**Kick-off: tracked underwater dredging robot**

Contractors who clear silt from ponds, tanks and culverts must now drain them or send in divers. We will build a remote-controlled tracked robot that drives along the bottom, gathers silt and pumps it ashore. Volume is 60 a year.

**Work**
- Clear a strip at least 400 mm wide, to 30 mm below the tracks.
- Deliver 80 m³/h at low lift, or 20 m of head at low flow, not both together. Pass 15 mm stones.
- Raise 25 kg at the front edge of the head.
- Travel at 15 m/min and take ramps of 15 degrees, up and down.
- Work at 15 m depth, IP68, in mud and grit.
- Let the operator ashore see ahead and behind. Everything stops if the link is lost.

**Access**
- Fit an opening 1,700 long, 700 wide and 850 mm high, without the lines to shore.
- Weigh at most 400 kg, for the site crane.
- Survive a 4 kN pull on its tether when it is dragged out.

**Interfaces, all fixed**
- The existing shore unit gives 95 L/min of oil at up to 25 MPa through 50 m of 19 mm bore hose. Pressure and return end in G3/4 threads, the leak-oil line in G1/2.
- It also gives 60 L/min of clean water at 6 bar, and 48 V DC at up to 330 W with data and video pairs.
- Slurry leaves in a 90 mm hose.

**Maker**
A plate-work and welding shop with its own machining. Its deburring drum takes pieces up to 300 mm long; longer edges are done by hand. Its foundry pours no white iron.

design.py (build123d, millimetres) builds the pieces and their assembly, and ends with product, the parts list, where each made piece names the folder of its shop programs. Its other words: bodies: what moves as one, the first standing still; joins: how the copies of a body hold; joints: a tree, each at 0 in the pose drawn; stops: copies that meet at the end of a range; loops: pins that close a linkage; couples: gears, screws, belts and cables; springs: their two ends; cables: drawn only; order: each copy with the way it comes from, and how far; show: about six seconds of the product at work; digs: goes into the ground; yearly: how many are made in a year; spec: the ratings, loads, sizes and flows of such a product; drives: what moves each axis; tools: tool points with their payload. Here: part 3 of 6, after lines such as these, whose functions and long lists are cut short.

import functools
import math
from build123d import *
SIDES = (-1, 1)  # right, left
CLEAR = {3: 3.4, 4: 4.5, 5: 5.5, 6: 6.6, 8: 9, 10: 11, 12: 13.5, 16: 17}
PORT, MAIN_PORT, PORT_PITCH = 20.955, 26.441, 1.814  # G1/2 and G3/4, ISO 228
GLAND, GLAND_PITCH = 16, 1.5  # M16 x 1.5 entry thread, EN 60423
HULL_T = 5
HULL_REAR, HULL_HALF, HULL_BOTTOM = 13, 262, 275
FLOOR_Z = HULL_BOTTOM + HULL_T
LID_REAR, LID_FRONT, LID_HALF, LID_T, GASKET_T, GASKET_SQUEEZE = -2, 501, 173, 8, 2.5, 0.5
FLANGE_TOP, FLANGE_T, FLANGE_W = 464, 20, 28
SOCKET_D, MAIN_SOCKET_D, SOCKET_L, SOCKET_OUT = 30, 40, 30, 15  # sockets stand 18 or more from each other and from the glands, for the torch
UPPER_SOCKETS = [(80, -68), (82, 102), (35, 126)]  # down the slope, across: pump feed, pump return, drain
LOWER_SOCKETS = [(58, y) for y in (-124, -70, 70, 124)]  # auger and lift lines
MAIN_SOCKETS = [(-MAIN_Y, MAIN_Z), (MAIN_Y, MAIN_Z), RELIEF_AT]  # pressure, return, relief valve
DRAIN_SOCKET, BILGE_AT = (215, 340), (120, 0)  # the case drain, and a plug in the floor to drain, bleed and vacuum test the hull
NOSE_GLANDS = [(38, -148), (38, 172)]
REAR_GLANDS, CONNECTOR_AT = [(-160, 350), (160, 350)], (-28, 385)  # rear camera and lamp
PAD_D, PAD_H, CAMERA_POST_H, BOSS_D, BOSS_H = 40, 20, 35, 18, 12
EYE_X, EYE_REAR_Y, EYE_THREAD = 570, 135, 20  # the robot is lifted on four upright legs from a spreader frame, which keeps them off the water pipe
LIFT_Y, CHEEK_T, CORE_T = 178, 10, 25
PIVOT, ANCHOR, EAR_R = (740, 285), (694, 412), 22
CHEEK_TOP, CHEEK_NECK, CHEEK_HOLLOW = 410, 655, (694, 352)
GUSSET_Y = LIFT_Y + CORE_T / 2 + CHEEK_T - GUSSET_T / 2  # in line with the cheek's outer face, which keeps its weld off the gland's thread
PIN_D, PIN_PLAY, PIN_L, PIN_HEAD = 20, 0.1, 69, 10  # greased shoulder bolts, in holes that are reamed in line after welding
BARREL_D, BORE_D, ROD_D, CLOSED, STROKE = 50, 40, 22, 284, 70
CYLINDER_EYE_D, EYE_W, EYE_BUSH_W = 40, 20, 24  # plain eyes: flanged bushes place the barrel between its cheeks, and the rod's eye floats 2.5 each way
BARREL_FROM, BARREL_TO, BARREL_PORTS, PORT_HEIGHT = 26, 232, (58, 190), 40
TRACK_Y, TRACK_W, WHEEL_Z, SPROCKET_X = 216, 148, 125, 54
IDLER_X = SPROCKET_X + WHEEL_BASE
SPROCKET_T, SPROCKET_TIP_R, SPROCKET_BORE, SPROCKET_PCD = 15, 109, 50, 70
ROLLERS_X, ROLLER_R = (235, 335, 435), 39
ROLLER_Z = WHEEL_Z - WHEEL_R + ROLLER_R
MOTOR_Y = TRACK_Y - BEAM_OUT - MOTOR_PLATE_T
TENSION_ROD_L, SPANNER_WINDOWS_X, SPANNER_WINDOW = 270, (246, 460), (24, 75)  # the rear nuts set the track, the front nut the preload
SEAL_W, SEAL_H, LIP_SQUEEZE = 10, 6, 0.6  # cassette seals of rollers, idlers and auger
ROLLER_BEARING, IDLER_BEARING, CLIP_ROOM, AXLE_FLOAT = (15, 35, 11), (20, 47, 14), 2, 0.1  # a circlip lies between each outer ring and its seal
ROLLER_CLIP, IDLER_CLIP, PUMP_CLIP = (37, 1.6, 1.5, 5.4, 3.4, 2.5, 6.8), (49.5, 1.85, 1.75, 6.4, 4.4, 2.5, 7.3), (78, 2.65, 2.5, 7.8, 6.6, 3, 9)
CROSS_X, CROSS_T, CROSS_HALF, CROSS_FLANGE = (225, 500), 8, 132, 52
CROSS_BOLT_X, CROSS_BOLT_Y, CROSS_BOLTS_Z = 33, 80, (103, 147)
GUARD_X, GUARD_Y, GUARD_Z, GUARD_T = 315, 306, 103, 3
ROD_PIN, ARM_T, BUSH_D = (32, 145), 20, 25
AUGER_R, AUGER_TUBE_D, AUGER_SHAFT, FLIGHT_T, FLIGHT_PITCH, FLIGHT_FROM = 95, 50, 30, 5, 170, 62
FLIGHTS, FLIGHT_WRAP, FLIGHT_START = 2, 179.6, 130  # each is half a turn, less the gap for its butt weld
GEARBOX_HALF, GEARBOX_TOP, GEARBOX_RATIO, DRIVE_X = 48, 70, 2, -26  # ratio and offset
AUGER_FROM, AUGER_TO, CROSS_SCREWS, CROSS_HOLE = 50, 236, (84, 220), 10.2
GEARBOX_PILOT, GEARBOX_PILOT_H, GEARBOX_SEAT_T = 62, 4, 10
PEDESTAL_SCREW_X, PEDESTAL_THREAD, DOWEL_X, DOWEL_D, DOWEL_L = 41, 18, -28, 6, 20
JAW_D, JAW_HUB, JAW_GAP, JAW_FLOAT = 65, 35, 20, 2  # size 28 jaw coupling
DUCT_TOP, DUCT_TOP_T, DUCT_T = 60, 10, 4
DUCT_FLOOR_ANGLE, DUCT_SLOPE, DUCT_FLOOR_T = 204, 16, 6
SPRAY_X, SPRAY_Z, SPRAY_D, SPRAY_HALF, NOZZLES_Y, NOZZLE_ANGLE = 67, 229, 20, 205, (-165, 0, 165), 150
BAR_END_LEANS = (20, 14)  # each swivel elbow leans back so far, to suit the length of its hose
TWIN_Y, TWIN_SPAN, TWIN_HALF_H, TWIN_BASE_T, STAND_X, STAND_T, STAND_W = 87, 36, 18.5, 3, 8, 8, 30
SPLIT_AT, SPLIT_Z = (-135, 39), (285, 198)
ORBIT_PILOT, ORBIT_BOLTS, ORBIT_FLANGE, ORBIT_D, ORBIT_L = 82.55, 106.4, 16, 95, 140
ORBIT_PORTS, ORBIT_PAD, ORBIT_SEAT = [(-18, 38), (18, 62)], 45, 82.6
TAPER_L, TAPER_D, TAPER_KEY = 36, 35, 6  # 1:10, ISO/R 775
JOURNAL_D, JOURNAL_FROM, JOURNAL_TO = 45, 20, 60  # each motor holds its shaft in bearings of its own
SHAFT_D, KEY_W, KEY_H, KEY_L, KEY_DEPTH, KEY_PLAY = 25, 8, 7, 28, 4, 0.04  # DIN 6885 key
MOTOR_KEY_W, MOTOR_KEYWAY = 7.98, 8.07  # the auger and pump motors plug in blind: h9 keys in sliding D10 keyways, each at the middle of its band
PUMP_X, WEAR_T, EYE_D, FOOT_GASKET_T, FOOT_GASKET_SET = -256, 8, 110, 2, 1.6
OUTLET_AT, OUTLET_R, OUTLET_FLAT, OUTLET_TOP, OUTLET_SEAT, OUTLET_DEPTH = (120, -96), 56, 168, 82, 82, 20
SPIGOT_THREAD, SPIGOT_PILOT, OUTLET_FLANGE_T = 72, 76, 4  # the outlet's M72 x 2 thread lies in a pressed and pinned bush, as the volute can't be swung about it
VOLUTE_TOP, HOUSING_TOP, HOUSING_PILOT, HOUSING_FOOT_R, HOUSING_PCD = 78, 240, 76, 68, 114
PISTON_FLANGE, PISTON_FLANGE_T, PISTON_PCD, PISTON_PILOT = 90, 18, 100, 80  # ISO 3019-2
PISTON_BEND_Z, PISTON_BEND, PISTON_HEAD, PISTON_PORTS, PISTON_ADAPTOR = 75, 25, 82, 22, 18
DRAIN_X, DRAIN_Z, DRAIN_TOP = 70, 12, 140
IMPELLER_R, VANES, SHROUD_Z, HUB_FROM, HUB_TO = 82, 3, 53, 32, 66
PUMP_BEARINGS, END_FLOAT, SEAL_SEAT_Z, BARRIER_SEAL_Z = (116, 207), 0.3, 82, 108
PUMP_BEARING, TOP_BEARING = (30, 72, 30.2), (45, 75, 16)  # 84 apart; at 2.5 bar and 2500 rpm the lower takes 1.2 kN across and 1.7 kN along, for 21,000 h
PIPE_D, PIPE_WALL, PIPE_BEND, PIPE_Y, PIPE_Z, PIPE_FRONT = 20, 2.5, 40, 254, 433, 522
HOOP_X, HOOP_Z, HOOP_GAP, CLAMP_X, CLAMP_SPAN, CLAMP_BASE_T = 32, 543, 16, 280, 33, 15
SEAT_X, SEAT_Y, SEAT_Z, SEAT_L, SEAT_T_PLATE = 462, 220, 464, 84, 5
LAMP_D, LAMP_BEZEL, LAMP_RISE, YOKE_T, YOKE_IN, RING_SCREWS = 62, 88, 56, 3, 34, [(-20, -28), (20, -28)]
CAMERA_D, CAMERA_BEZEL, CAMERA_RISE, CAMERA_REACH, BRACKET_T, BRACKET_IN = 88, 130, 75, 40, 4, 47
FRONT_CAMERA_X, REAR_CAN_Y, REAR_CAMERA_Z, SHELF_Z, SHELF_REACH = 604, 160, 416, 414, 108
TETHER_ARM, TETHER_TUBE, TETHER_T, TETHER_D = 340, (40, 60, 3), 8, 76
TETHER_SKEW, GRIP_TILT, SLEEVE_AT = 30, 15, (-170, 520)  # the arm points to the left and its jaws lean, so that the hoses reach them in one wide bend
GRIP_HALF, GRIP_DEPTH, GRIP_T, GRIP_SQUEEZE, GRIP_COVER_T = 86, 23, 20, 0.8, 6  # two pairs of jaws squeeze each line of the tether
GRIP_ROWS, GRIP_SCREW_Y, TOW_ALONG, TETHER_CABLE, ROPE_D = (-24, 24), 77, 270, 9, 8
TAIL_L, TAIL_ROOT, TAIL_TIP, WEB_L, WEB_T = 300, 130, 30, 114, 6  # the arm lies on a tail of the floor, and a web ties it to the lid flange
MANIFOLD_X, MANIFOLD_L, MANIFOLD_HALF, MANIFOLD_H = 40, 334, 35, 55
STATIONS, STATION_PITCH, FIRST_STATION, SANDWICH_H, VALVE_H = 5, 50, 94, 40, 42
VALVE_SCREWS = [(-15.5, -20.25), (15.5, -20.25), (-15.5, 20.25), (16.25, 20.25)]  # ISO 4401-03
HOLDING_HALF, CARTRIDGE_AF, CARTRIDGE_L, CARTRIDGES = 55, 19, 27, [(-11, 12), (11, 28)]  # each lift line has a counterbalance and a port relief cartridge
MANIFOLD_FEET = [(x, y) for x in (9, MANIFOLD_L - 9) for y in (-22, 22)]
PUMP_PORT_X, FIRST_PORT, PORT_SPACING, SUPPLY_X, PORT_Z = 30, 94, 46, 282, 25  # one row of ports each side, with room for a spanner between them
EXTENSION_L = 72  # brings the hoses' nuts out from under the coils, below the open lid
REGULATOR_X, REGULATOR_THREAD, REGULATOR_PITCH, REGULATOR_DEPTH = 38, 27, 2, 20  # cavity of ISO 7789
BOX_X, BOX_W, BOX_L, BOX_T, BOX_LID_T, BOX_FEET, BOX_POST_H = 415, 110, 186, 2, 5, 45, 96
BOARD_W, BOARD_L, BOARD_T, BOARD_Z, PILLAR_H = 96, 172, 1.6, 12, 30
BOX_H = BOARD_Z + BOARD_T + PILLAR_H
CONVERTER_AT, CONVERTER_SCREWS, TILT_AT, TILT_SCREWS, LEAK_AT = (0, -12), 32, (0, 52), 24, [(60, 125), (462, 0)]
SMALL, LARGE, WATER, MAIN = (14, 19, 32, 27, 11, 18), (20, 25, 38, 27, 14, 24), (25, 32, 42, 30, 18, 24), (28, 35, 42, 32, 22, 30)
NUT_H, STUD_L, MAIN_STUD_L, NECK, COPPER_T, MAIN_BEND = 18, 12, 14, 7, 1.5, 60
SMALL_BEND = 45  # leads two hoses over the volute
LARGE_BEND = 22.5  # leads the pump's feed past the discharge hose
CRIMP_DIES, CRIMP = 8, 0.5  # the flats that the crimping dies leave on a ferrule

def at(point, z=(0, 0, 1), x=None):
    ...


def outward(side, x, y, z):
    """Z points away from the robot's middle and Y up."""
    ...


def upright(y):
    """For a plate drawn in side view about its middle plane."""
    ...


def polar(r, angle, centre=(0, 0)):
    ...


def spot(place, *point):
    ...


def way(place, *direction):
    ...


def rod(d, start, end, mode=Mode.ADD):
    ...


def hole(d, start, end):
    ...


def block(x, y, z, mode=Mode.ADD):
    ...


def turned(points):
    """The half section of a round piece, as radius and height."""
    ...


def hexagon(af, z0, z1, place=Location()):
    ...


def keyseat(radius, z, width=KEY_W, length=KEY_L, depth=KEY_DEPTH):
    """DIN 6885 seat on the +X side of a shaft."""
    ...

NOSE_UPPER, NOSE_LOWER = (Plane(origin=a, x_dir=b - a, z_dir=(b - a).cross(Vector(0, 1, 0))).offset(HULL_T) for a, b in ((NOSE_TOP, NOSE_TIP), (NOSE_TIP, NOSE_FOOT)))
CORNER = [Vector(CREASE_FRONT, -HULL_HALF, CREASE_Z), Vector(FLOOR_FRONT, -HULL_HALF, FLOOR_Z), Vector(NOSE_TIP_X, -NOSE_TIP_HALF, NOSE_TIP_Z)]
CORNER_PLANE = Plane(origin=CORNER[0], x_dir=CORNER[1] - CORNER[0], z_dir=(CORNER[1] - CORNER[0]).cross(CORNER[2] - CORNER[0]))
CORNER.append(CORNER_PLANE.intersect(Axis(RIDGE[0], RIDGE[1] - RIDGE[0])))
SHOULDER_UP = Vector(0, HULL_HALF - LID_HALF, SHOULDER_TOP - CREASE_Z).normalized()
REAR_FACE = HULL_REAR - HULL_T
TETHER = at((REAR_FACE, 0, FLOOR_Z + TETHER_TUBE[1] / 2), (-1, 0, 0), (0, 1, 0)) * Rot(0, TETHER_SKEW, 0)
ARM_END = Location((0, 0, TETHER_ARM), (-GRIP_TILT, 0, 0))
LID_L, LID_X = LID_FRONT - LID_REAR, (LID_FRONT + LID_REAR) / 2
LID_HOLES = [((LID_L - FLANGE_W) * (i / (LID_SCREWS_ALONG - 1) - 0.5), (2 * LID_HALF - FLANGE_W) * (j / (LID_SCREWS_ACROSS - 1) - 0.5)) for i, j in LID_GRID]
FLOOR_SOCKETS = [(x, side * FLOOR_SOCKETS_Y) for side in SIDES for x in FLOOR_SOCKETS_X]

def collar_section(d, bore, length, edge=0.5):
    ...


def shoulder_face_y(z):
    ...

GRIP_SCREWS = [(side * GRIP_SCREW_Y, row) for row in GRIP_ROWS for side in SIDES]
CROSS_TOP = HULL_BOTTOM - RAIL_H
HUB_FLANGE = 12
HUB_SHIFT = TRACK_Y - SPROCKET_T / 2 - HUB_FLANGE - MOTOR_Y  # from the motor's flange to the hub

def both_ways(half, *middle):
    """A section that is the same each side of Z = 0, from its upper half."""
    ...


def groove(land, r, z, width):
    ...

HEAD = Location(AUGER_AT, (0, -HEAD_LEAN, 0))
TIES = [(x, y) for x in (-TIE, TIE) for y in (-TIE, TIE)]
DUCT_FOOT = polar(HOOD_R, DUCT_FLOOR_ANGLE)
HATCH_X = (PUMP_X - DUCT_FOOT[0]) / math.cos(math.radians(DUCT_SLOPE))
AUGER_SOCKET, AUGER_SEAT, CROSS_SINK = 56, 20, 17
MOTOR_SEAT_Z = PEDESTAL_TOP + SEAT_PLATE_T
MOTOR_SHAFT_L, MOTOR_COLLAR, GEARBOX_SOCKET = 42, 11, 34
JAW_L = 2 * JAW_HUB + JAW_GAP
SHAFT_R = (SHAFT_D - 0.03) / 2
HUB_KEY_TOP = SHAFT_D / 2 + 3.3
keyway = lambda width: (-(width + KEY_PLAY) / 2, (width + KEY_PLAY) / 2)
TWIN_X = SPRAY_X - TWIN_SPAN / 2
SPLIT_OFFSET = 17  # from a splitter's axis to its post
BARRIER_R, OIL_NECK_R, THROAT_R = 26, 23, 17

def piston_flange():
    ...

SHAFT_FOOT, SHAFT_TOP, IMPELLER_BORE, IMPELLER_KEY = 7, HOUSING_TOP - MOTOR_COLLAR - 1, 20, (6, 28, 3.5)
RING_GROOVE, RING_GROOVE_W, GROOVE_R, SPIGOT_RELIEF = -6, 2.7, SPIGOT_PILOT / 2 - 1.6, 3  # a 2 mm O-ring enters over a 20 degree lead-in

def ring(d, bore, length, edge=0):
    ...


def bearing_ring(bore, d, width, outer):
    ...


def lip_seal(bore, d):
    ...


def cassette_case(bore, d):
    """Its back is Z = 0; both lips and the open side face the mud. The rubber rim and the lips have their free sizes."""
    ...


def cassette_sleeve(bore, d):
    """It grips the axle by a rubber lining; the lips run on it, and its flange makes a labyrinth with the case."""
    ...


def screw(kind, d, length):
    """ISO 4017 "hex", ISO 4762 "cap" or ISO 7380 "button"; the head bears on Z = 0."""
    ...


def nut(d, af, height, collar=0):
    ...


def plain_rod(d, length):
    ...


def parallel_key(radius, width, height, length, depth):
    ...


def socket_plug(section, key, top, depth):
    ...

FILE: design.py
def make_jaw_coupling():
    r = JAW_D / 2
    with BuildPart() as coupling:
        spider = [p for z in (JAW_HUB, JAW_HUB + JAW_GAP - 2.5) for p in groove(r, r - 3, z, 2.5)]
        revolve(turned([(SHAFT_D / 2, 0, 0.8), (r, 0, 1), *spider, (r, JAW_L, 1), (SHAFT_D / 2, JAW_L, 0.8)]), Axis.Z)
        block((0, HUB_KEY_TOP), keyway(KEY_W), (0, JAW_HUB), Mode.SUBTRACT)
        block((0, HUB_KEY_TOP), (-MOTOR_KEYWAY / 2, MOTOR_KEYWAY / 2), (JAW_HUB, JAW_L), Mode.SUBTRACT)
    return coupling.part


def make_cable_gland():
    with BuildPart() as gland:
        revolve(turned([(0, -6), (GLAND / 2, -6, 0.5), (GLAND / 2, 0), (8.5, 0), (8.5, 17), (6, 21), (0, 21)]), Axis.Z)
        hexagon(18, 0, 5)
        hexagon(18, 7, 14)
        hole(9, (0, 0, -6), (0, 0, 21))
    return gland.part


def ferrule(size, place):
    hose, d, length, _, tube, _ = size
    section = turned([(0, 0), (tube / 2, 0), (tube / 2, NECK), (d / 2, NECK, 1.5), (d / 2, NECK + length, 0.5), (hose / 2, NECK + length), (hose / 2, NECK + length - 12), (0, NECK + length - 12)])
    flats = Wire.make_polygon([polar((d / 2 - CRIMP) / math.cos(math.pi / CRIMP_DIES), 360 * k / CRIMP_DIES) for k in range(CRIMP_DIES)])
    dies = Solid.extrude(Pos(0, 0, NECK + 4) * Face(Wire.make_circle(d), [flats]), (0, 0, length - 7))
    add(place * (Solid.revolve(section.face(), 360, Axis.Z) - dies))


def hose_tail(size, bend=0):
    """Where the tail of a hose end leaves its nut or its bend."""
    r = size[5]
    x, z = polar(r, 180 - bend, (r, NUT_H + NECK))
    return at((x, 0, z), way(Rot(0, bend, 0), 0, 0, 1)) if bend else at((0, 0, NUT_H))


def hose_end(size, bend=0, pipe=0, port=PORT, stud=STUD_L):
    """With a swivel stud, or with a cutting-ring nut for a pipe."""
    af, tube, r = size[3:]
    with BuildPart() as end:
        hexagon(af, -STUD_L * bool(pipe), NUT_H - 6 * bool(pipe))
        rod(tube, (0, 0, 0), (0, 0, NUT_H + NECK * bool(bend)))
        if pipe:
            hole(pipe, (0, 0, -STUD_L), (0, 0, 0))
        else:
            revolve(turned([(0, -stud), (port / 2, -stud, 1), (port / 2, 0), (0, 0)]), Axis.Z)
        if bend:
            with BuildSketch(Plane.XY.offset(NUT_H + NECK)):
                Circle(tube / 2)
            revolve(axis=Axis((r, 0, NUT_H + NECK), (0, 1, 0)), revolution_arc=bend)
        ferrule(size, hose_tail(size, bend))
    return end.part


COUPLING_BEND = at((0, 0, 26), (math.sin(math.radians(42)), 0, math.cos(math.radians(42))), (0, 1, 0))
COUPLING_TAIL = COUPLING_BEND * Pos(0, 0, 70)


def make_quick_coupling():
    with BuildPart() as coupling:
        revolve(turned([(0, -MAIN_STUD_L), (MAIN_PORT / 2, -MAIN_STUD_L, 1), (MAIN_PORT / 2, 0), (12.5, 0), (12.5, 26), (0, 26)]), Axis.Z)
        hexagon(32, 0, 10)
        with Locations(COUPLING_BEND):
            Sphere(14)
        sleeve = turned([(0, 0), (12.5, 0), (12.5, 28), (21, 28, 1), (21, 38), (19.5, 39), (19.5, 43), (21, 44), (21, 57, 1), (15, 57), (15, 70), (0, 70)])
        add(COUPLING_BEND * Solid.revolve(sleeve.face(), 360, Axis.Z))
        hexagon(32, 15, 26, COUPLING_BEND)
        hexagon(36, 59, 70, COUPLING_BEND)
        ferrule(MAIN, COUPLING_TAIL)
    return coupling.part


BANJO_H, BANJO_TAIL = 18, at((17, 0, 9), (1, 0, 0))
BANJO_GRIP = BANJO_H + 2 * COPPER_T


def make_banjo():
    with BuildPart() as banjo:
        revolve(turned([(0, 0), (11, 0), (13.5, 5), (13.5, BANJO_H - 5), (11, BANJO_H), (0, BANJO_H)]), Axis.Z)
        rod(14, (0, 0, 9), BANJO_TAIL.position)
        ferrule(SMALL, BANJO_TAIL)
        hole(14.2, (0, 0, 0), (0, 0, BANJO_H))
    return banjo.part


def make_banjo_bolt():
    with BuildPart() as bolt:
        revolve(turned([(0, -BANJO_GRIP - 10), (7, -BANJO_GRIP - 10, 1), (7, 0), (0, 0)]), Axis.Z)
        hexagon(22, 0, 8)
    return bolt.part


SPLITTER_TAILS = [at((12, 0, 0), (1, 0, 0)), at((-12, 0, 11), (-1, 0, 0)), at((-12, 0, -11), (-1, 0, 0))]


def make_hose_splitter():
    with BuildPart() as splitter:
        Box(24, 20, 42)
        chamfer(splitter.edges().filter_by(Axis.X), 4)
        rod(16, (0, 0, 0), (0, SPLIT_OFFSET, 0))
        rod(8, (0, 0, 0), (0, SPLIT_OFFSET + STAND_T + 12, 0))
        for tail in SPLITTER_TAILS:
            ferrule(SMALL, tail)
    return splitter.part


TEE_TAIL = at((-34, 0, 0), (-1, 0, 0))


def make_pipe_tee():
    with BuildPart() as tee:
        rod(PIPE_D + 4, (0, -HOOP_GAP - STUD_L, 0), (0, HOOP_GAP + STUD_L, 0))
        rod(PIPE_D + 2, (0, 0, 0), TEE_TAIL.position)
        for side in SIDES:
            hexagon(30, HOOP_GAP - 2, HOOP_GAP + STUD_L, at((0, 0, 0), (0, side, 0)))
            hole(PIPE_D, (0, side * HOOP_GAP, 0), (0, side * (HOOP_GAP + STUD_L), 0))
        rod(PORT + 6, TEE_TAIL.position + Vector(STUD_L + 4, 0, 0), TEE_TAIL.position)
        hole(PORT, TEE_TAIL.position, TEE_TAIL.position + Vector(STUD_L + 2, 0, 0))
    return tee.part


def clamp_half(length, height, pipes, bolts, bolt):
    """DIN 3015: the pipes lie along X in the plane Z = 0; the halves stay 0.6 apart, so that they squeeze."""
    with BuildPart() as half:
        block((-15, 15), (-length / 2, length / 2), (0.3, height))
        for y in pipes:
            hole(PIPE_D, (-15, y, 0), (15, y, 0))
            for x in (-9, -3, 3, 9):  # ribs grip the pipe
                hole(PIPE_D + 2, (x - 1.5, y, 0), (x + 1.5, y, 0))
        for y in bolts:
            hole(CLEAR[bolt], (0, y, 0), (0, y, height))
    return half.part


def clamp_cover(length, bolts, bolt, t):
    with BuildPart() as cover:
        with BuildSketch():
            RectangleRounded(30, length, 3)
            with Locations([(0, y) for y in bolts]):
                Circle(CLEAR[bolt] / 2, mode=Mode.SUBTRACT)
        extrude(amount=t)
    return cover.part


JOURNAL = [(TAPER_D / 2, JOURNAL_FROM), (JOURNAL_D / 2, JOURNAL_FROM), (JOURNAL_D / 2, JOURNAL_TO), (0, JOURNAL_TO)]


def shaft_room():
    hole(TAPER_D + 0.1, (0, 0, -MOTOR_COLLAR), (0, 0, JOURNAL_FROM))
    hole(JOURNAL_D + 0.1, (0, 0, JOURNAL_FROM - 0.1), (0, 0, JOURNAL_TO + 0.1))


def orbital_case():
    """The flange face is Z = 0, the shaft points to -Z, the ports face +Y."""
    r = ORBIT_D / 2
    with BuildPart() as case:
        with BuildSketch():
            Ellipse(ORBIT_BOLTS / 2 + 6, 45)
            SlotCenterToCenter(ORBIT_BOLTS, 28)
        extrude(amount=ORBIT_FLANGE)
        revolve(turned([(0, -6), (ORBIT_PILOT / 2, -6, 1), (ORBIT_PILOT / 2, 0), (38, 0), (38, 44), (41, 48), (41, 80), (r, 84), (r, 96), (r - 1, 97), (r, 98), (r, 120), (r - 1, 121), (r, 122),
                        (r, ORBIT_L, 2), (0, ORBIT_L)]), Axis.Z)
        block((-34, 34), (0, ORBIT_PAD), (ORBIT_FLANGE + 6, 78))
        for k in range(7):
            hexagon(13, ORBIT_L, ORBIT_L + 6, Pos(*polar(35, 90 + 360 * k / 7)))
        hexagon(19, ORBIT_L, ORBIT_L + 6)
        for x, z in ORBIT_PORTS:
            hole(PORT, (x, ORBIT_PAD, z), (x, ORBIT_PAD - STUD_L - 2, z))
        for side in SIDES:
            hole(CLEAR[12], (side * ORBIT_BOLTS / 2, 0, 0), (side * ORBIT_BOLTS / 2, 0, ORBIT_FLANGE))
        shaft_room()
    return case.part


def keyed_motor_shaft():
    with BuildPart() as shaft:
        revolve(turned([(0, -MOTOR_SHAFT_L), (SHAFT_R, -MOTOR_SHAFT_L, 1), (SHAFT_R, 0.1 - MOTOR_COLLAR), (TAPER_D / 2, 0.1 - MOTOR_COLLAR), *JOURNAL]), Axis.Z)
        extrude(keyseat(SHAFT_D / 2, 16 - MOTOR_SHAFT_L, MOTOR_KEY_W), amount=KEY_H)
    return shaft.part


def make_travel_shaft():
    start, end = -HUB_SHIFT, -HUB_SHIFT - TAPER_L
    with BuildPart() as shaft:
        revolve(turned([(0, end - 26), (10, end - 26, 1), (10, end), (TAPER_D / 2 - TAPER_L / 20, end), (TAPER_D / 2, start), *JOURNAL]), Axis.Z)
        extrude(keyseat(TAPER_D / 2, (start + end) / 2, TAPER_KEY - KEY_PLAY, 28, 5), amount=7.2)
    return shaft.part


PISTON_BODY = Location((0, 0, PISTON_BEND_Z), (0, -PISTON_BEND, 0))
MOTOR_PORTS = [PISTON_BODY * Pos(0, side * PISTON_PORTS, PISTON_HEAD + PISTON_ADAPTOR) for side in SIDES]
DRAIN_BOSS, DRAIN_NECK, DRAIN_SEAM = 48, 40, 28
DRAIN_SEAT = PISTON_BODY * at((DRAIN_BOSS, 0, DRAIN_Z), (1, 0, 0), (0, 0, 1))
DRAIN_INLET = at((DRAIN_NECK, 0, DRAIN_X - DRAIN_BOSS), (1, 0, 0), (0, 1, 0))
DRAIN_PORT = at((DRAIN_TOP - DRAIN_Z, 0, DRAIN_X - DRAIN_BOSS), (1, 0, 0))


def make_piston_motor():
    with BuildPart() as case:
        extrude(Rot(0, 0, 45) * piston_flange(), amount=PISTON_FLANGE_T)
        revolve(turned([(0, -8), (PISTON_PILOT / 2 - 0.02, -8, 1), (PISTON_PILOT / 2 - 0.02, 0), (41, 0), (41, PISTON_FLANGE_T + 3), (38, PISTON_FLANGE_T + 4), (38, 55), (40, PISTON_BEND_Z), (0, PISTON_BEND_Z)]), Axis.Z)
        with Locations(PISTON_BODY):
            Sphere(40.5)
        barrel = turned([(0, 0), (40, 0), (41, 48), (44, 50), (44, 58), (42.5, 59), (44, 60), (44, PISTON_HEAD, 4), (0, PISTON_HEAD)])
        add(PISTON_BODY * Solid.revolve(barrel.face(), 360, Axis.Z))
        add(PISTON_BODY * Solid.make_box(24, 88, 26, Plane(origin=(-2, -44, 24))))
        for side in SIDES:  # ribs on the head
            add(PISTON_BODY * Rot(0, 0, side * 35) * Pos(0, -2) * Solid.extrude(turned([(42, 61), (49, 61), (45, PISTON_HEAD - 5), (42, PISTON_HEAD - 5)]).face(), (0, 4, 0)))
        rod(30, spot(PISTON_BODY, 0, 0, DRAIN_Z), DRAIN_SEAT.position)
        hole(14, DRAIN_SEAT.position, spot(DRAIN_SEAT, 0, 0, -12))
        for angle in (-30, 30, 150, 210):  # the head's screws
            hexagon(13, -1, 4, PISTON_BODY * Pos(*polar(30, angle), PISTON_HEAD))
        for port in MOTOR_PORTS:
            hexagon(27, -PISTON_ADAPTOR, -4, port)
            rod(25, spot(port, 0, 0, -4), port.position)
            hole(PORT, port.position, spot(port, 0, 0, -STUD_L - 2))
        for k in range(4):
            x, y = polar(PISTON_PCD / 2, 45 + 90 * k)
            hole(CLEAR[8], (x, y, 0), (x, y, PISTON_FLANGE_T))
        shaft_room()
    return case.part


def make_drain_elbow():
    z = DRAIN_X - DRAIN_BOSS
    with BuildPart() as elbow:
        rod(14, (0, 0, -10), (0, 0, z))
        hexagon(22, 0, 9)
        with Locations((0, 0, z)):
            Sphere(11)
        rod(16, (0, 0, z), DRAIN_INLET.position)
        hexagon(24, 14 - DRAIN_NECK, -8, DRAIN_INLET)
        hexagon(27, -6, 0, DRAIN_INLET)
        rod(PORT, DRAIN_INLET.position, spot(DRAIN_INLET, 0, 0, STUD_L))
    return elbow.part


def make_drain_valve():
    with BuildPart() as valve:
        for low, high in ((0, DRAIN_SEAM), (DRAIN_SEAM, DRAIN_TOP - DRAIN_Z - DRAIN_NECK)):  # seat and spring housing
            hexagon(27, low, high, DRAIN_INLET)
        plug = DRAIN_INLET * at((0, 13.5, DRAIN_SEAM / 2), (0, 1, 0))
        add(plug * socket_plug([(0, 0), (5.5, 0), (5.5, 3, 0.8), (0, 3)], 4, 3, 2.5))
        for port in (DRAIN_PORT, DRAIN_INLET * Rot(180, 0, 0)):
            hole(PORT, port.position, spot(port, 0, 0, -STUD_L - 2))
    return valve.part


def make_spigot_seal():
    with BuildPart() as seal:
        Torus(GROOVE_R + 1, 1)
    return seal.part


def make_motor_seal():
    with BuildPart() as seal:
        Torus(PISTON_PILOT / 2 + 1, 1)
    return seal.part


def make_gearbox_case():
    h = GEARBOX_HALF
    with BuildPart() as case:
        with BuildSketch(Plane.XZ) as outline:
            Polygon((-72, GEARBOX_TOP), (-72, 20), (-48, -52), (50, -52), (50, GEARBOX_TOP), align=None)
            fillet(outline.vertices().group_by(Axis.Y)[0], 14)
        extrude(amount=h, both=True)
        block((50, 56), (-h + 4, h - 4), (-40, GEARBOX_TOP - 8))
        for y in (-34, 34):
            for z in (-30, GEARBOX_TOP - 18):
                hexagon(13, 0, 8, at((56, y, z), (1, 0, 0)))
        add(Pos(DRIVE_X, 0, GEARBOX_TOP - 1) * ring(GEARBOX_PILOT - 0.05, 40, GEARBOX_PILOT_H + 1, 0.5))
        hole(40.1, (0, -h, 0), (0, h, 0))
        hole(42.1, (DRIVE_X, 0, 19.6), (DRIVE_X, 0, GEARBOX_TOP + GEARBOX_PILOT_H))
        for x, y in TIES:
            hole(8, (DRIVE_X + x, y, GEARBOX_TOP), (DRIVE_X + x, y, GEARBOX_TOP - 18))
    return case.part


def make_gearbox_input():
    with BuildPart() as shaft:
        rod(42, (0, 0, 19.7), (0, 0, GEARBOX_TOP))
        hole(SHAFT_D, (0, 0, GEARBOX_TOP - GEARBOX_SOCKET), (0, 0, GEARBOX_TOP))
        block((0, HUB_KEY_TOP), keyway(KEY_W), (GEARBOX_TOP - GEARBOX_SOCKET, GEARBOX_TOP), Mode.SUBTRACT)
    return shaft.part


def make_gearbox_output():
    end = AUGER_FROM + AUGER_SOCKET - 2
    with BuildPart() as shaft:
        revolve(turned(both_ways([(20, AUGER_FROM), (AUGER_SHAFT / 2, AUGER_FROM), (AUGER_SHAFT / 2, end, 1), (0, end)])), Axis.Z)
        for side in SIDES:
            hole(CROSS_HOLE, (-20, 0, side * CROSS_SCREWS[0]), (20, 0, side * CROSS_SCREWS[0]))
    return shaft.part


def cylinder_eye(x, neck, width=EYE_W):
    rod(CYLINDER_EYE_D, (x, -EYE_W / 2, 0), (x, EYE_W / 2, 0))
    rod(30, (x, -width / 2, 0), (x, width / 2, 0))
    block(sorted((x, x + neck)), (-EYE_W / 2, EYE_W / 2), (-15, 15))
    hole(PIN_D, (x, -width / 2, 0), (x, width / 2, 0))


def make_cylinder_barrel():
    r, base = BARREL_D / 2, BARREL_FROM + 16
    with BuildPart() as barrel:
        tube = turned([(0, BARREL_FROM), (r, BARREL_FROM, 2), (r, base), (r - 1, base + 1), (r, base + 2), (r, BARREL_TO - 12), (r - 1, BARREL_TO - 11), (r, BARREL_TO - 10), (r, BARREL_TO, 1.5), (0, BARREL_TO)])
        add(Solid.revolve(tube.face(), 360, Axis.Z).rotate(Axis.Y, 90))
        cylinder_eye(0, BARREL_FROM + 1, EYE_BUSH_W)
        for x in BARREL_PORTS:
            rod(25, (x, 0, 0), (x, 0, PORT_HEIGHT))
            hole(14, (x, 0, PORT_HEIGHT - 12), (x, 0, PORT_HEIGHT))
        hole(BORE_D, (base, 0, 0), (base + 32 + STROKE, 0, 0))
        hole(ROD_D + 0.1, (base, 0, 0), (BARREL_TO, 0, 0))
    return barrel.part


ROD_SHOULDER, ROD_THREAD = at((BARREL_TO + 2, 0, 0), (-1, 0, 0)), 20  # the eye is screwed on, M16 x 1.5


def make_cylinder_rod():
    """Drawn closed."""
    base = BARREL_FROM + 16
    with BuildPart() as part:
        rod(BORE_D - 0.1, (base, 0, 0), (base + 32, 0, 0))
        rod(ROD_D, (base, 0, 0), ROD_SHOULDER.position)
        rod(16, ROD_SHOULDER.position, spot(ROD_SHOULDER, 0, 0, -ROD_THREAD))
    return part.part


def make_rod_eye():
    with BuildPart() as eye:
        rod(28, ROD_SHOULDER.position, (CLOSED - 24, 0, 0))
        cylinder_eye(CLOSED, -26)
        nipple = Location((CLOSED, 0, 0), (0, -30, 0)) * Pos(0, 0, CYLINDER_EYE_D / 2)  # greases the bush
        hexagon(7, -1, 3, nipple)
        rod(5, nipple.position, spot(nipple, 0, 0, 7))
        hole(16, ROD_SHOULDER.position, spot(ROD_SHOULDER, 0, 0, -ROD_THREAD - 3))
    return eye.part


def can(d, bezel, back, front, pivot, screw_d, screws):
    """A lamp or camera can that looks along X and tilts about Y."""
    r, rim = d / 2, bezel / 2
    with BuildPart() as case:
        body = turned([(0, back), (r, back, 2), (r, front - 24), (r + 2, front - 24, 0.5), (r + 2, front - 19), (rim - 11, front - 15), (rim - 11, front - 12),
                       (rim, front - 12, 1), (rim, front - 7), (rim - 1, front - 6), (rim, front - 5), (rim, front, 2),
                       (rim - 14, front, 1), (rim - 14, front - 8), (rim - 17, front - 8), (rim - 17, front - 14), (0, front - 14)])
        add(Solid.revolve(body.face(), 360, Axis.Z).rotate(Axis.Y, 90))
        rod(2.6 * screw_d, (0, -pivot, 0), (0, pivot, 0))
        rod(14, (back - 10, 0, 0), (back, 0, 0))
        rod(0.3 * bezel - 8, (front - 14, 0, 0), (front - 9, 0, 0))
        for k in range(screws):
            y, z = polar(rim - 7, 360 * (k + 0.5) / screws)
            rod(6, (front, y, z), (front + 1.5, y, z))
            hexagon(6, 0, 3, at((front - 12, y, z), (-1, 0, 0)))  # the bezel's nuts
            rod(3.5, (front - 17, y, z), (front - 12, y, z))
            y, z = polar(0.66 * (rim - 17), 360 * k / screws)
            rod(0.09 * bezel, (front - 14, y, z), (front - 10, y, z))
        for side in SIDES:
            hole(screw_d, (0, side * pivot, 0), (0, side * (pivot - 12), 0))
    return case.part


def can_glass(bezel, front):
    with BuildPart() as glass:
        rod(bezel - 28, (front - 8, 0, 0), (front - 3, 0, 0))
    return glass.part


CAMERA_BACK, CAMERA_FACE, LAMP_BACK, LAMP_FACE = -36, 30, -14, 52
STATION_X = [FIRST_STATION + STATION_PITCH * k for k in range(STATIONS)][::-1]  # right track, left track, auger, lift, pump
# side and x: both travel motors, auger and lift in pairs, then the pump's feed and return
MANIFOLD_PORTS = [(side, FIRST_PORT + PORT_SPACING * k) for pair in ((2, 3), (0, 1)) for side in SIDES for k in pair] + [(side, PUMP_PORT_X) for side in SIDES]
COIL_Y, PLUG_Z = 68, 54


def make_manifold():
    with BuildPart() as manifold:
        block((0, MANIFOLD_L), (-MANIFOLD_HALF, MANIFOLD_HALF), (0, MANIFOLD_H))
        for side, x in MANIFOLD_PORTS:
            hole(PORT, (x, side * MANIFOLD_HALF, PORT_Z), (x, side * (MANIFOLD_HALF - STUD_L - 2), PORT_Z))
        for side in SIDES:
            hole(MAIN_PORT, (SUPPLY_X, side * MANIFOLD_HALF, PORT_Z), (SUPPLY_X, side * (MANIFOLD_HALF - MAIN_STUD_L - 2), PORT_Z))
        hole(REGULATOR_THREAD, (REGULATOR_X, 0, MANIFOLD_H), (REGULATOR_X, 0, MANIFOLD_H - REGULATOR_DEPTH - 2))
        with Locations([(x + u, v, MANIFOLD_H) for x in STATION_X for u, v in VALVE_SCREWS]):
            Cylinder(2.5, 20, mode=Mode.SUBTRACT)
        with Locations(MANIFOLD_FEET):
            Cylinder(CLEAR[6] / 2, 2 * MANIFOLD_H, mode=Mode.SUBTRACT)
    return manifold.part


def valve_body(height, half=35):
    block((-23, 23), (-half, half), (0, height))
    for x, y in VALVE_SCREWS:
        hole(CLEAR[5], (x, y, 0), (x, y, height))


def solenoid_valve(ends):
    with BuildPart() as valve:
        valve_body(VALVE_H)
        for side in ends:
            rod(40, (0, side * 35, 22), (0, side * 90, 22))
            rod(26, (0, side * 90, 22), (0, side * 102, 22))
            block((-14, 14), (side * COIL_Y - 14, side * COIL_Y + 14), (38, PLUG_Z + 12))
            rod(15, (0, side * COIL_Y, PLUG_Z), (0, side * (COIL_Y + 26), PLUG_Z))
    return valve.part


def sandwich_valve(ends):
    with BuildPart() as valve:
        valve_body(SANDWICH_H)
        for side in ends:
            hexagon(24, 35, 62, at((0, 0, SANDWICH_H / 2), (0, side, 0)))
    return valve.part


def potted_unit(span, length, height):
    with BuildPart() as unit:
        block((-span - 7, span + 7), (-length / 2, length / 2), (0, 3))
        block((7 - span, span - 7), (-length / 2, length / 2), (0, height))
        for side in SIDES:
            hole(CLEAR[4], (side * span, 0, 0), (side * span, 0, 3))
    return unit.part


def make_leak_probe():
    with BuildPart() as probe:
        block((-10, 34), (-10, 10), (0, 4))
        block((14, 34), (-10, 10), (2 - BOSS_H, 12))
        hole(CLEAR[6], (0, 0, 0), (0, 0, 4))
    return probe.part


def make_box_pillar():
    with BuildPart() as pillar:
        hexagon(5.5, 0, PILLAR_H)
        rod(3, (0, 0, -6), (0, 0, 0))
        hole(3, (0, 0, PILLAR_H - 8), (0, 0, PILLAR_H))
    return pillar.part


def circlip(size):
    groove_d, _, t, lug, width, eye, gap = size
    outer = groove_d / 2  # it presses on the groove's floor
    reach, across = outer - lug + eye, gap / 2 + eye  # a plier hole from the middle of the ring, and of the gap
    turn = math.asin(across / reach)
    with BuildPart() as clip:
        with BuildSketch() as flat:
            Circle(outer + width)
            with Locations((0, -0.2 * width)):
                Circle(outer - 0.8 * width, mode=Mode.SUBTRACT)  # off centre: the ring thins towards its lugs
            with Locations(Location((0, 0, 0), (0, 0, math.degrees(turn)))):
                with Locations((-gap / 4, -outer)):
                    Rectangle(2 * eye + gap / 2, 2 * lug)
            mirror(about=Plane.YZ)
            Circle(outer, mode=Mode.INTERSECT)
            Rectangle(gap, 2 * outer, align=(Align.CENTER, Align.MAX), mode=Mode.SUBTRACT)
            fillet(flat.vertices(), 0.2 * width)
            with Locations(*[(side * across, -reach * math.cos(turn)) for side in SIDES]):
                Circle(eye / 2, mode=Mode.SUBTRACT)  # for the pliers
        extrude(amount=t)
    return clip.part


def make_roller_circlip():
    return circlip(ROLLER_CLIP)


def make_idler_circlip():
    return circlip(IDLER_CLIP)


def make_pump_circlip():
    return circlip(PUMP_CLIP)


def make_lid_screw():
    return screw("hex", 8, 20)


def make_guard_screw():
    return screw("button", 8, 16)


def make_roller_screw():
    return screw("hex", 8, 20)


def make_idler_screw():
    return screw("hex", 10, 30)


def make_sprocket_screw():
    return screw("cap", 10, 25)


def make_motor_screw():
    return screw("cap", 12, 30)


def make_frame_screw():
    return screw("hex", 12, 20)


def make_hull_screw():
    return screw("hex", 12, 25)


def make_cap_screw():
    return screw("button", 6, 16)


def make_cross_screw():
    return screw("cap", 10, 45)


def make_tie_screw():
    return screw("cap", 8, 120)


def make_pedestal_screw():
    return screw("cap", 8, 30)


def make_pedestal_dowel():
    with BuildPart() as dowel:
        revolve(turned(collar_section(DOWEL_D, 0, DOWEL_L)), Axis.Z)
    return dowel.part


def make_pump_screw():
    return screw("cap", 8, 25)


def make_foot_screw():
    return screw("cap", 8, 30)


def make_hatch_screw():
    return screw("hex", 6, 10)


def make_banjo_ring():
    return ring(20, 14.2, COPPER_T)


def make_bilge_ring():
    return ring(26, 21.2, COPPER_T)


def make_piston_motor_screw():
    return screw("hex", 8, 30)


def make_twin_clamp_screw():
    return screw("hex", 8, 55)


def make_tether_screw():
    return screw("hex", 8, 60)


def make_pipe_clamp_screw():
    return screw("hex", 6, 50)


def make_bracket_screw():
    return screw("hex", 12, 20)


def make_camera_screw():
    return screw("cap", 6, 12)


def make_lamp_screw():
    return screw("cap", 5, 10)


def make_boss_screw():
    return screw("button", 6, 10)


def make_manifold_screw():
    return screw("cap", 6, 65)


def make_stack_screw():
    return screw("cap", 5, 90)


def make_box_screw():
    return screw("cap", 3, 10)


def make_unit_screw():
    return screw("cap", 4, 8)


def make_ring_screw():
    return screw("button", 5, 8)


def make_spigot_screw():
    return plain_rod(8, 12)


def make_tension_rod():
    return plain_rod(16, TENSION_ROD_L)


def make_rod_nut():
    return nut(16, 24, 14.8)


def make_rod_jam_nut():
    return nut(16, 24, 8)


def make_spring_nut():
    return nut(16, 24, 14.8, 4.8)


def make_socket_nut():
    return nut(GLAND, 24, 8)


def make_pin_nut():
    return nut(16, 24, 14.8, 4.8)


def make_pin_washer():
    return ring(30, 17, 3)


def make_impeller_nut():
    return nut(16, 24, 14.8, 4.8)


def make_impeller_washer():
    return ring(30, 17, 3)


def make_hub_nut():
    return nut(20, 30, 18, 4)


def make_hub_washer():
    return ring(44, 20.5, 4)


def make_lock_nut():
    return nut(8, 13, 6.8, 2.4)


def make_board_standoff():
    return ring(4.2, 3, BOARD_Z)


def make_roller_bearing_inner():
    return bearing_ring(*ROLLER_BEARING, False)


def make_roller_bearing_outer():
    return bearing_ring(*ROLLER_BEARING, True)


def make_idler_bearing_inner():
    return bearing_ring(*IDLER_BEARING, False)


def make_idler_bearing_outer():
    return bearing_ring(*IDLER_BEARING, True)


def make_auger_bearing_inner():
    return bearing_ring(30, 62, 16, False)


def make_auger_bearing_outer():
    return bearing_ring(30, 62, 16, True)

def make_pump_bearing_inner():
    return bearing_ring(*PUMP_BEARING, False)


def make_pump_bearing_outer():
    return bearing_ring(*PUMP_BEARING, True)


def make_top_bearing_inner():
    return bearing_ring(*TOP_BEARING, False)


def make_top_bearing_outer():
    return bearing_ring(*TOP_BEARING, True)


def make_roller_seal():
    return cassette_case(15, 35)


def make_roller_seal_sleeve():
    return cassette_sleeve(15, 35)


def make_idler_seal():
    return cassette_case(20, 47)


def make_idler_seal_sleeve():
    return cassette_sleeve(20, 47)


def make_auger_seal():
    return cassette_case(30, 47)


def make_auger_seal_sleeve():
    return cassette_sleeve(30, 47)


def make_barrier_seal():
    return lip_seal(SHAFT_D, 2 * BARRIER_R)


def make_face_seal_seat():
    return ring(45, 27, 8, 0.5)


def make_face_seal_head():
    return ring(40, 25, SEAL_SEAT_Z - HUB_TO, 0.5)


def make_drive_key():
    return parallel_key(SHAFT_D / 2, KEY_W, KEY_H, KEY_L, KEY_DEPTH)


def make_impeller_key():
    return parallel_key(IMPELLER_BORE / 2, IMPELLER_KEY[0], *IMPELLER_KEY)


def make_travel_motor():
    return orbital_case()


def make_auger_motor():
    return orbital_case()


def make_auger_motor_shaft():
    return keyed_motor_shaft()


def make_piston_motor_shaft():
    return keyed_motor_shaft()


def make_small_hose_end():
    return hose_end(SMALL)


def make_small_hose_elbow():
    return hose_end(SMALL, 90)


def make_small_hose_bend():
    return hose_end(SMALL, SMALL_BEND)


def make_large_hose_end():
    return hose_end(LARGE)


def make_large_hose_elbow():
    return hose_end(LARGE, 90)


def make_large_hose_bend():
    return hose_end(LARGE, LARGE_BEND)


def make_main_hose_bend():
    return hose_end(MAIN, MAIN_BEND, port=MAIN_PORT, stud=MAIN_STUD_L)


def make_drain_hose_end():
    return hose_end(MAIN, 90)


def make_water_hose_end():
    return hose_end(WATER, pipe=PIPE_D)


def make_water_hose_elbow():
    return hose_end(WATER, 90, SPRAY_D)


def make_water_feed_end():
    return hose_end(WATER)


def make_pipe_clamp_half():
    return clamp_half(CLAMP_SPAN + 17, CLAMP_HALF_H, [0], CLAMP_BOLTS, 6)


def make_pipe_clamp_cover():
    return clamp_cover(CLAMP_SPAN + 15, CLAMP_BOLTS, 6, 3)


def make_twin_clamp_half():
    return clamp_half(2 * TWIN_SPAN - 5, TWIN_HALF_H, [-TWIN_SPAN / 2, TWIN_SPAN / 2], [0], 8)


def make_twin_clamp_cover():
    return clamp_cover(2 * TWIN_SPAN - 7, [0], 8, 5)


def make_twin_clamp_base():
    return clamp_cover(2 * TWIN_SPAN - 2, [0], 8, TWIN_BASE_T)


def make_camera():
    return can(CAMERA_D, CAMERA_BEZEL, CAMERA_BACK, CAMERA_FACE, BRACKET_IN, 6, 8)


def make_camera_glass():
    return can_glass(CAMERA_BEZEL, CAMERA_FACE)


def make_lamp():
    return can(LAMP_D, LAMP_BEZEL, LAMP_BACK, LAMP_FACE, YOKE_IN, 5, 6)


def make_lamp_glass():
    return can_glass(LAMP_BEZEL, LAMP_FACE)


def make_travel_pressure_valve():
    return sandwich_valve([1])


def make_auger_pressure_valve():
    return sandwich_valve([1])


def make_pump_pressure_valve():
    return sandwich_valve([1])


def make_holding_valve():
    with BuildPart() as valve:
        valve_body(SANDWICH_H, HOLDING_HALF)
        for side in SIDES:
            for x, z in CARTRIDGES:
                hexagon(CARTRIDGE_AF, HOLDING_HALF, HOLDING_HALF + CARTRIDGE_L, at((x, 0, z), (0, side, 0)))
    return valve.part


def make_reversing_valve():
    return solenoid_valve(SIDES)


def make_lift_valve():
    return solenoid_valve(SIDES)


def make_pump_valve():
    return solenoid_valve([-1])


def make_converter():
    return potted_unit(CONVERTER_SCREWS, 74, 32)


def make_tilt_sensor():
    return potted_unit(TILT_SCREWS, 36, 18)


# ---------------------------------------------------------------- where each copy sits

FLIP = Rot(180, 0, 0)
UP, DOWN, AHEAD, BACK, LEFT, RIGHT = (0, 0, 1), (0, 0, -1), (1, 0, 0), (-1, 0, 0), (0, 1, 0), (0, -1, 0)
PUMP = HEAD * Pos(PUMP_X, 0, DUCT_TOP)
PISTON = PUMP * Location((0, 0, HOUSING_TOP), (0, 0, -45))
DRIVE = HEAD * Pos(DRIVE_X, 0, 0)
AUGER_MOTOR = DRIVE * Location((0, 0, MOTOR_SEAT_Z), (0, 0, 90))
AUGER_HALVES = [HEAD * at((0, 0, 0), (0, side, 0), AHEAD) for side in SIDES]
SPRAY = HEAD * Location((SPRAY_X, 0, SPRAY_Z), (0, NOZZLE_ANGLE, 0))
TWINS = [HEAD * Location((TWIN_X, side * TWIN_Y, SPRAY_Z), (0, 0, 90)) for side in SIDES]
SPLITTERS = [HEAD * Location((*SPLIT_AT, z), (0, 0, -45)) for z in SPLIT_Z]
ROD_AT = spot(HEAD, ROD_PIN[0], 0, ROD_PIN[1])
CYLINDER_RUN = ROD_AT - Vector(ANCHOR[0], 0, ANCHOR[1])
ROD_OUT = CYLINDER_RUN.length - CLOSED
CYLINDERS = [at((ANCHOR[0], side * LIFT_Y, ANCHOR[1]), CYLINDER_RUN.cross(Vector(LEFT)), CYLINDER_RUN) for side in SIDES]
BANJOS = [cylinder * Location((x, 0, PORT_HEIGHT + COPPER_T), (0, 0, turn)) for cylinder, turns in zip(CYLINDERS, ((15, 2), (-125, 155))) for x, turn in zip(BARREL_PORTS, turns)]  # the rod sides point along their wide loops
PINS = [outward(side, x, LIFT_Y, z) for x, z in (PIVOT, ANCHOR) for side in SIDES] + [outward(side, ROD_AT.X, LIFT_Y, ROD_AT.Z) * FLIP for side in SIDES]
CHEEK_SHIFTS = [side * LIFT_Y + d * (CORE_T + CHEEK_T) / 2 for side in SIDES for d in (-side, side)]

TRACKS = [Pos(0, side * TRACK_Y, 0) for side in SIDES]
SPROCKETS = [outward(side, SPROCKET_X, TRACK_Y, WHEEL_Z) for side in SIDES]
HUBS = [sprocket * Pos(0, 0, -SPROCKET_T / 2 - HUB_FLANGE) for sprocket in SPROCKETS]
TRAVEL_MOTORS = [outward(side, SPROCKET_X, MOTOR_Y, WHEEL_Z) * Rot(0, 180, 0) for side in SIDES]
ROLLERS = [outward(side, x, TRACK_Y, ROLLER_Z) for side in SIDES for x in ROLLERS_X]
IDLERS = [outward(side, IDLER_X, TRACK_Y, WHEEL_Z) for side in SIDES]
GUARDS = [outward(side, GUARD_X, GUARD_Y, GUARD_Z) for side in SIDES]
CROSSES = [Location((x, 0, 0), (0, 0, turn)) for x, turn in zip(CROSS_X, (0, 180))]
RAILS = [Pos(0, side * CROSS_BOLT_Y, CROSS_TOP) for side in SIDES]
along_rod = lambda *xs: [track * at((x, 0, WHEEL_Z), AHEAD, LEFT) for track in TRACKS for x in xs]
both_ends = lambda places, z: [place * turn * Pos(0, 0, z) for place in places for turn in (Location(), FLIP)]

SOCKETS = ([NOSE_UPPER.location * Pos(*p) for p in UPPER_SOCKETS] + [NOSE_LOWER.location * Pos(*p) for p in LOWER_SOCKETS]
           + [at((REAR_FACE, *DRAIN_SOCKET), BACK, UP)] + [at((*p, HULL_BOTTOM), DOWN, BACK) for p in FLOOR_SOCKETS] + [at((*BILGE_AT, FLOOR_Z + SOCKET_OUT - SOCKET_L), DOWN, BACK)])
PUMP_FEED, PUMP_RETURN, PUMP_DRAIN, AUGER_A, AUGER_B, LIFT_A, LIFT_B, DRAIN, RIGHT_A, RIGHT_B, LEFT_A, LEFT_B, BILGE = SOCKETS
PRESSURE, RETURN, RELIEF, CONNECTOR = (at((REAR_FACE, *p), BACK, UP) for p in MAIN_SOCKETS + [CONNECTOR_AT])
outside = lambda socket, turn=0: socket * Location((0, 0, SOCKET_OUT), (0, 0, turn))
inside = lambda socket, turn=0: socket * Location((0, 0, SOCKET_OUT - SOCKET_L), (0, 0, turn)) * FLIP
GLANDS = [NOSE_UPPER.location * Pos(*p) for p in NOSE_GLANDS] + [at((REAR_FACE, *p), BACK, UP) for p in REAR_GLANDS]
SEATS = [Location((SEAT_X, side * SEAT_Y, SEAT_Z), (0, 0, 90 + 90 * side)) for side in SIDES]
LAMP_FEET = [SEATS[0], Location((REAR_FACE - SHELF_REACH, REAR_CAN_Y, SHELF_Z), (0, 0, 180))]
LAMPS = [foot * Pos(0, 0, YOKE_T + LAMP_RISE) for foot in LAMP_FEET]
CAMERA_PAD, CAMERA_POST, TOW_PAD = Pos(FRONT_CAMERA_X, LIFT_Y, CHEEK_TOP), at((REAR_FACE, -REAR_CAN_Y, REAR_CAMERA_Z), BACK, UP), at(spot(TETHER, 0, TETHER_TUBE[1] / 2 + HULL_T, TOW_ALONG), DOWN, way(TETHER, *AHEAD))
BRACKETS = [CAMERA_PAD * Pos(0, 0, PAD_H), CAMERA_POST * Pos(0, 0, CAMERA_POST_H)]
CAMERAS = [bracket * Location((CAMERA_REACH, 0, CAMERA_RISE), (0, tilt, 0)) for bracket, tilt in zip(BRACKETS, (0, -90))]
PIPE_CLAMPS = [at((CLAMP_X, side * PIPE_Y, PIPE_Z), (0, side * SHOULDER_UP.Z, SHOULDER_UP.Y), AHEAD) for side in SIDES]
PIPE_RISE = (PIPE_Y - shoulder_face_y(PIPE_Z)) * SHOULDER_UP.Z
CLAMP_HALF_H, CLAMP_BOLTS = PIPE_RISE - CLAMP_BASE_T, (-CLAMP_SPAN / 2, CLAMP_SPAN / 2)
TEE = Pos(HOOP_X, 0, HOOP_Z)
WEB = Location((REAR_FACE, 0, 0), (0, 0, -TETHER_SKEW)) * Pos(-REAR_FACE - WEB_T / 2 * math.tan(math.radians(TETHER_SKEW)), 0, 0) * upright(0)
GRIP = TETHER * ARM_END * Pos(0, 0, TETHER_T + GRIP_DEPTH)
TOW_EYE = TOW_PAD * Pos(0, 0, PAD_H + 37)  # where the rope bears
MANIFOLD = Pos(MANIFOLD_X, 0, FLOOR_Z + BOSS_H)
VALVES = [MANIFOLD * Pos(x, 0, MANIFOLD_H + SANDWICH_H) for x in STATION_X]
BOX = Pos(BOX_X, 0, FLOOR_Z + BOX_POST_H)
BOX_LID = BOX * Pos(0, 0, BOX_H)
PROBES = [Pos(*p, FLOOR_Z + BOSS_H) for p in LEAK_AT]
MANIFOLD_BOSSES, BOX_POSTS = [MANIFOLD * Pos(*p) for p in MANIFOLD_FEET], [BOX * Pos(0, side * BOX_FEET) for side in SIDES]

BLOCK_PORTS = [MANIFOLD * at((x, side * MANIFOLD_HALF, PORT_Z), (0, side, 0), UP) for side, x in MANIFOLD_PORTS]
SUPPLY_PORTS = [MANIFOLD * at((SUPPLY_X, side * MANIFOLD_HALF, PORT_Z), (0, side, 0), UP) for side in SIDES]
extended = lambda port, turn=0: port * Location((0, 0, EXTENSION_L), (0, 0, turn))
MAIN_BENDS = [extended(port, -58 * side) for port, side in zip(SUPPLY_PORTS, SIDES)] + [inside(PRESSURE, -90), inside(RETURN, 90)]
orbit_ports = lambda motor, aim: [motor * at((x, ORBIT_PAD, z), LEFT, aim) for x, z in ORBIT_PORTS]
SMALL_ENDS = [extended(port) for port in BLOCK_PORTS[:8]] + [inside(s) for s in (AUGER_A, AUGER_B, LIFT_A, LIFT_B)] + [outside(AUGER_A), outside(LIFT_B)] + orbit_ports(AUGER_MOTOR, AHEAD)
SMALL_ELBOWS = ([inside(s, turn) for s, turn in ((RIGHT_A, -105), (RIGHT_B, -90), (LEFT_A, 105), (LEFT_B, 90))]
                + [outside(s, turn) for s, turn in ((RIGHT_A, 25), (RIGHT_B, 50), (LEFT_A, -25), (LEFT_B, -50))]
                + orbit_ports(TRAVEL_MOTORS[0], BACK) + orbit_ports(TRAVEL_MOTORS[1], AHEAD))
LARGE_ENDS = BLOCK_PORTS[8:] + [outside(PUMP_RETURN), inside(PUMP_DRAIN), inside(DRAIN)]
LARGE_ELBOWS = ([outside(PUMP_DRAIN, -122), PISTON * DRAIN_SEAT * at(DRAIN_PORT.position, AHEAD, (0, *polar(1, 60)))]
                + [PISTON * port * Rot(0, 0, turn) for port, turn in zip(MOTOR_PORTS, (-55, 15))]  # the motor's three elbows point along their wide loops
                + [inside(PUMP_FEED, -122), inside(PUMP_RETURN, 122)])
COUPLINGS = [outside(PRESSURE), outside(RETURN)]
PIPE_ENDS = [at((PIPE_FRONT, side * PIPE_Y, PIPE_Z), AHEAD) for side in SIDES]
BAR_ENDS = [HEAD * at((SPRAY_X, side * SPRAY_HALF, SPRAY_Z), (0, side, 0), way(Rot(0, -lean, 0), *UP)) for side, lean in zip(SIDES, BAR_END_LEANS)]
MIRROR_CORNER = at((CORNER[0].X, -CORNER[0].Y, CORNER[0].Z), *[(s * v.X, -s * v.Y, s * v.Z) for s, v in ((-1, CORNER_PLANE.z_dir), (1, CORNER_PLANE.x_dir))])
FLANGE = Pos(LID_X, 0, FLANGE_TOP)
flights = lambda half, hand: [half * Location((0, 0, FLIGHT_FROM + k * FLIGHT_PITCH / 2), (0, 0, hand * FLIGHT_START + 180 * k)) for k in range(FLIGHTS)]
ARM_EYES = [outward(side, PIVOT[0], LIFT_Y, PIVOT[1]) for side in SIDES]
DUCT_FLOOR = HEAD * Location((DUCT_FOOT[0], 0, DUCT_FOOT[1]), (0, DUCT_SLOPE, 0))
HATCH = DUCT_FLOOR * Pos(HATCH_X, 0, -DUCT_FLOOR_T) * FLIP
OUTLET = PUMP * Pos(*OUTLET_AT, OUTLET_TOP + OUTLET_FLANGE_T)
AUGER_SEALS = [half * Pos(0, 0, AUGER_TO + 4 + SEAL_W) * FLIP for half in AUGER_HALVES]

PLACES = {
    "Hull floor": [Pos(0, 0, HULL_BOTTOM)],
    "Hull side right": [Location()],
    "Hull side left": [Location()],
    "Nose plate": [Location()],
    "Nose gusset": [upright(side * GUSSET_Y) for side in SIDES],
    "Corner plate": [CORNER_PLANE.location * Pos(0, 0, HULL_T / 2), MIRROR_CORNER * Pos(0, 0, -HULL_T / 2)],
    "Rear plate": [at((REAR_FACE, 0, 0), AHEAD, LEFT)],
    "Lid flange": [FLANGE],
    "Lid gasket": [FLANGE],
    "Lid": [FLANGE * Pos(0, 0, GASKET_T)],
    "Lid screw": [FLANGE * Pos(x, y, GASKET_T + LID_T) for x, y in LID_HOLES],
    "Hull socket": [socket * Pos(0, 0, SOCKET_OUT - SOCKET_L) for socket in SOCKETS],
    "Main socket": [socket * Pos(0, 0, SOCKET_OUT - SOCKET_L) for socket in (PRESSURE, RETURN, RELIEF)],
    "Relief valve": [outside(RELIEF)],
    "Bilge ring": [outside(BILGE)],
    "Bilge plug": [outside(BILGE) * Pos(0, 0, COPPER_T)],
    "Tether socket": [CONNECTOR],
    "Tether plug": [CONNECTOR],
    "Socket nut": [CONNECTOR * Pos(0, 0, -HULL_T) * FLIP],
    "Hull rail": RAILS,
    "Hull pad": [CAMERA_PAD, TOW_PAD],
    "Camera post": [CAMERA_POST],
    "Floor boss": [boss * Pos(0, 0, -BOSS_H) for boss in MANIFOLD_BOSSES + PROBES],
    "Box post": [post * Pos(0, 0, -BOX_POST_H) for post in BOX_POSTS],
    "Cheek plate": [upright(y) for y in CHEEK_SHIFTS],
    "Cheek core": [upright(side * LIFT_Y) for side in SIDES],
    "Eye bolt": [at((EYE_X, side * LIFT_Y, CHEEK_TOP), UP, LEFT) for side in SIDES],
    "Swivel eye": [at((LID_REAR, side * EYE_REAR_Y, FLANGE_TOP - FLANGE_T / 2), BACK, (0, 1, 1)) for side in SIDES],
    "Cable gland": GLANDS,
    "Lamp seat": SEATS,
    "Lamp shelf": LAMP_FEET[1:],
    "Lamp ring": LAMP_FEET,
    "Lamp yoke": [foot * Pos(0, 0, YOKE_T) for foot in LAMP_FEET],
    "Lamp": LAMPS,
    "Lamp glass": LAMPS,
    "Lamp screw": [lamp * outward(side, 0, YOKE_IN + YOKE_T, 0) for lamp in LAMPS for side in SIDES],
    "Camera bracket": BRACKETS,
    "Bracket screw": [bracket * Pos(0, 0, BRACKET_T) for bracket in BRACKETS],
    "Camera": CAMERAS,
    "Camera glass": CAMERAS,
    "Camera screw": [camera * outward(side, 0, BRACKET_IN + BRACKET_T, 0) for camera in CAMERAS for side in SIDES],
    "Tether arm": [TETHER],
    "Tether web": [WEB],
    "Tether plate": [TETHER * ARM_END],
    "Tether jaw": [GRIP * Location((0, row, 0), (side * 90, 0, 0)) for side in SIDES for row in GRIP_ROWS],
    "Tether cover": [GRIP * Pos(0, 0, GRIP_DEPTH)],
    "Tether screw": [GRIP * Pos(*p, GRIP_DEPTH + GRIP_COVER_T) for p in GRIP_SCREWS],
    "Tow eye": [TOW_PAD * Pos(0, 0, PAD_H)],
    "Lock nut": [s * at((0, SPLIT_OFFSET + STAND_T, 0), LEFT) for s in SPLITTERS],
    "Clamp base": [clamp * Pos(0, 0, -PIPE_RISE) for clamp in PIPE_CLAMPS],
    "Pipe clamp half": both_ends(PIPE_CLAMPS, 0),
    "Pipe clamp cover": [clamp * Pos(0, 0, CLAMP_HALF_H) for clamp in PIPE_CLAMPS],
    "Pipe clamp screw": [clamp * Pos(0, y, CLAMP_HALF_H + 3) for clamp in PIPE_CLAMPS for y in CLAMP_BOLTS],
    "Water pipe right": [Location()],
    "Water pipe left": [Location()],
    "Pipe tee": [TEE],
    "Water feed end": [TEE * TEE_TAIL],
    "Water hose end": PIPE_ENDS,
    "Manifold": [MANIFOLD],
    "Manifold screw": [boss * Pos(0, 0, MANIFOLD_H) for boss in MANIFOLD_BOSSES],
    "Port extension": BLOCK_PORTS[:8],
    "Main extension": SUPPLY_PORTS,
    "Flow regulator": [MANIFOLD * Pos(REGULATOR_X, 0, MANIFOLD_H)],
    "Reversing valve": VALVES[:3],
    "Lift valve": VALVES[3:4],
    "Pump valve": VALVES[4:],
    "Travel pressure valve": [valve * Pos(0, 0, -SANDWICH_H) for valve in VALVES[:2]],
    "Auger pressure valve": [VALVES[2] * Pos(0, 0, -SANDWICH_H)],
    "Holding valve": [VALVES[3] * Pos(0, 0, -SANDWICH_H)],
    "Pump pressure valve": [VALVES[4] * Pos(0, 0, -SANDWICH_H)],
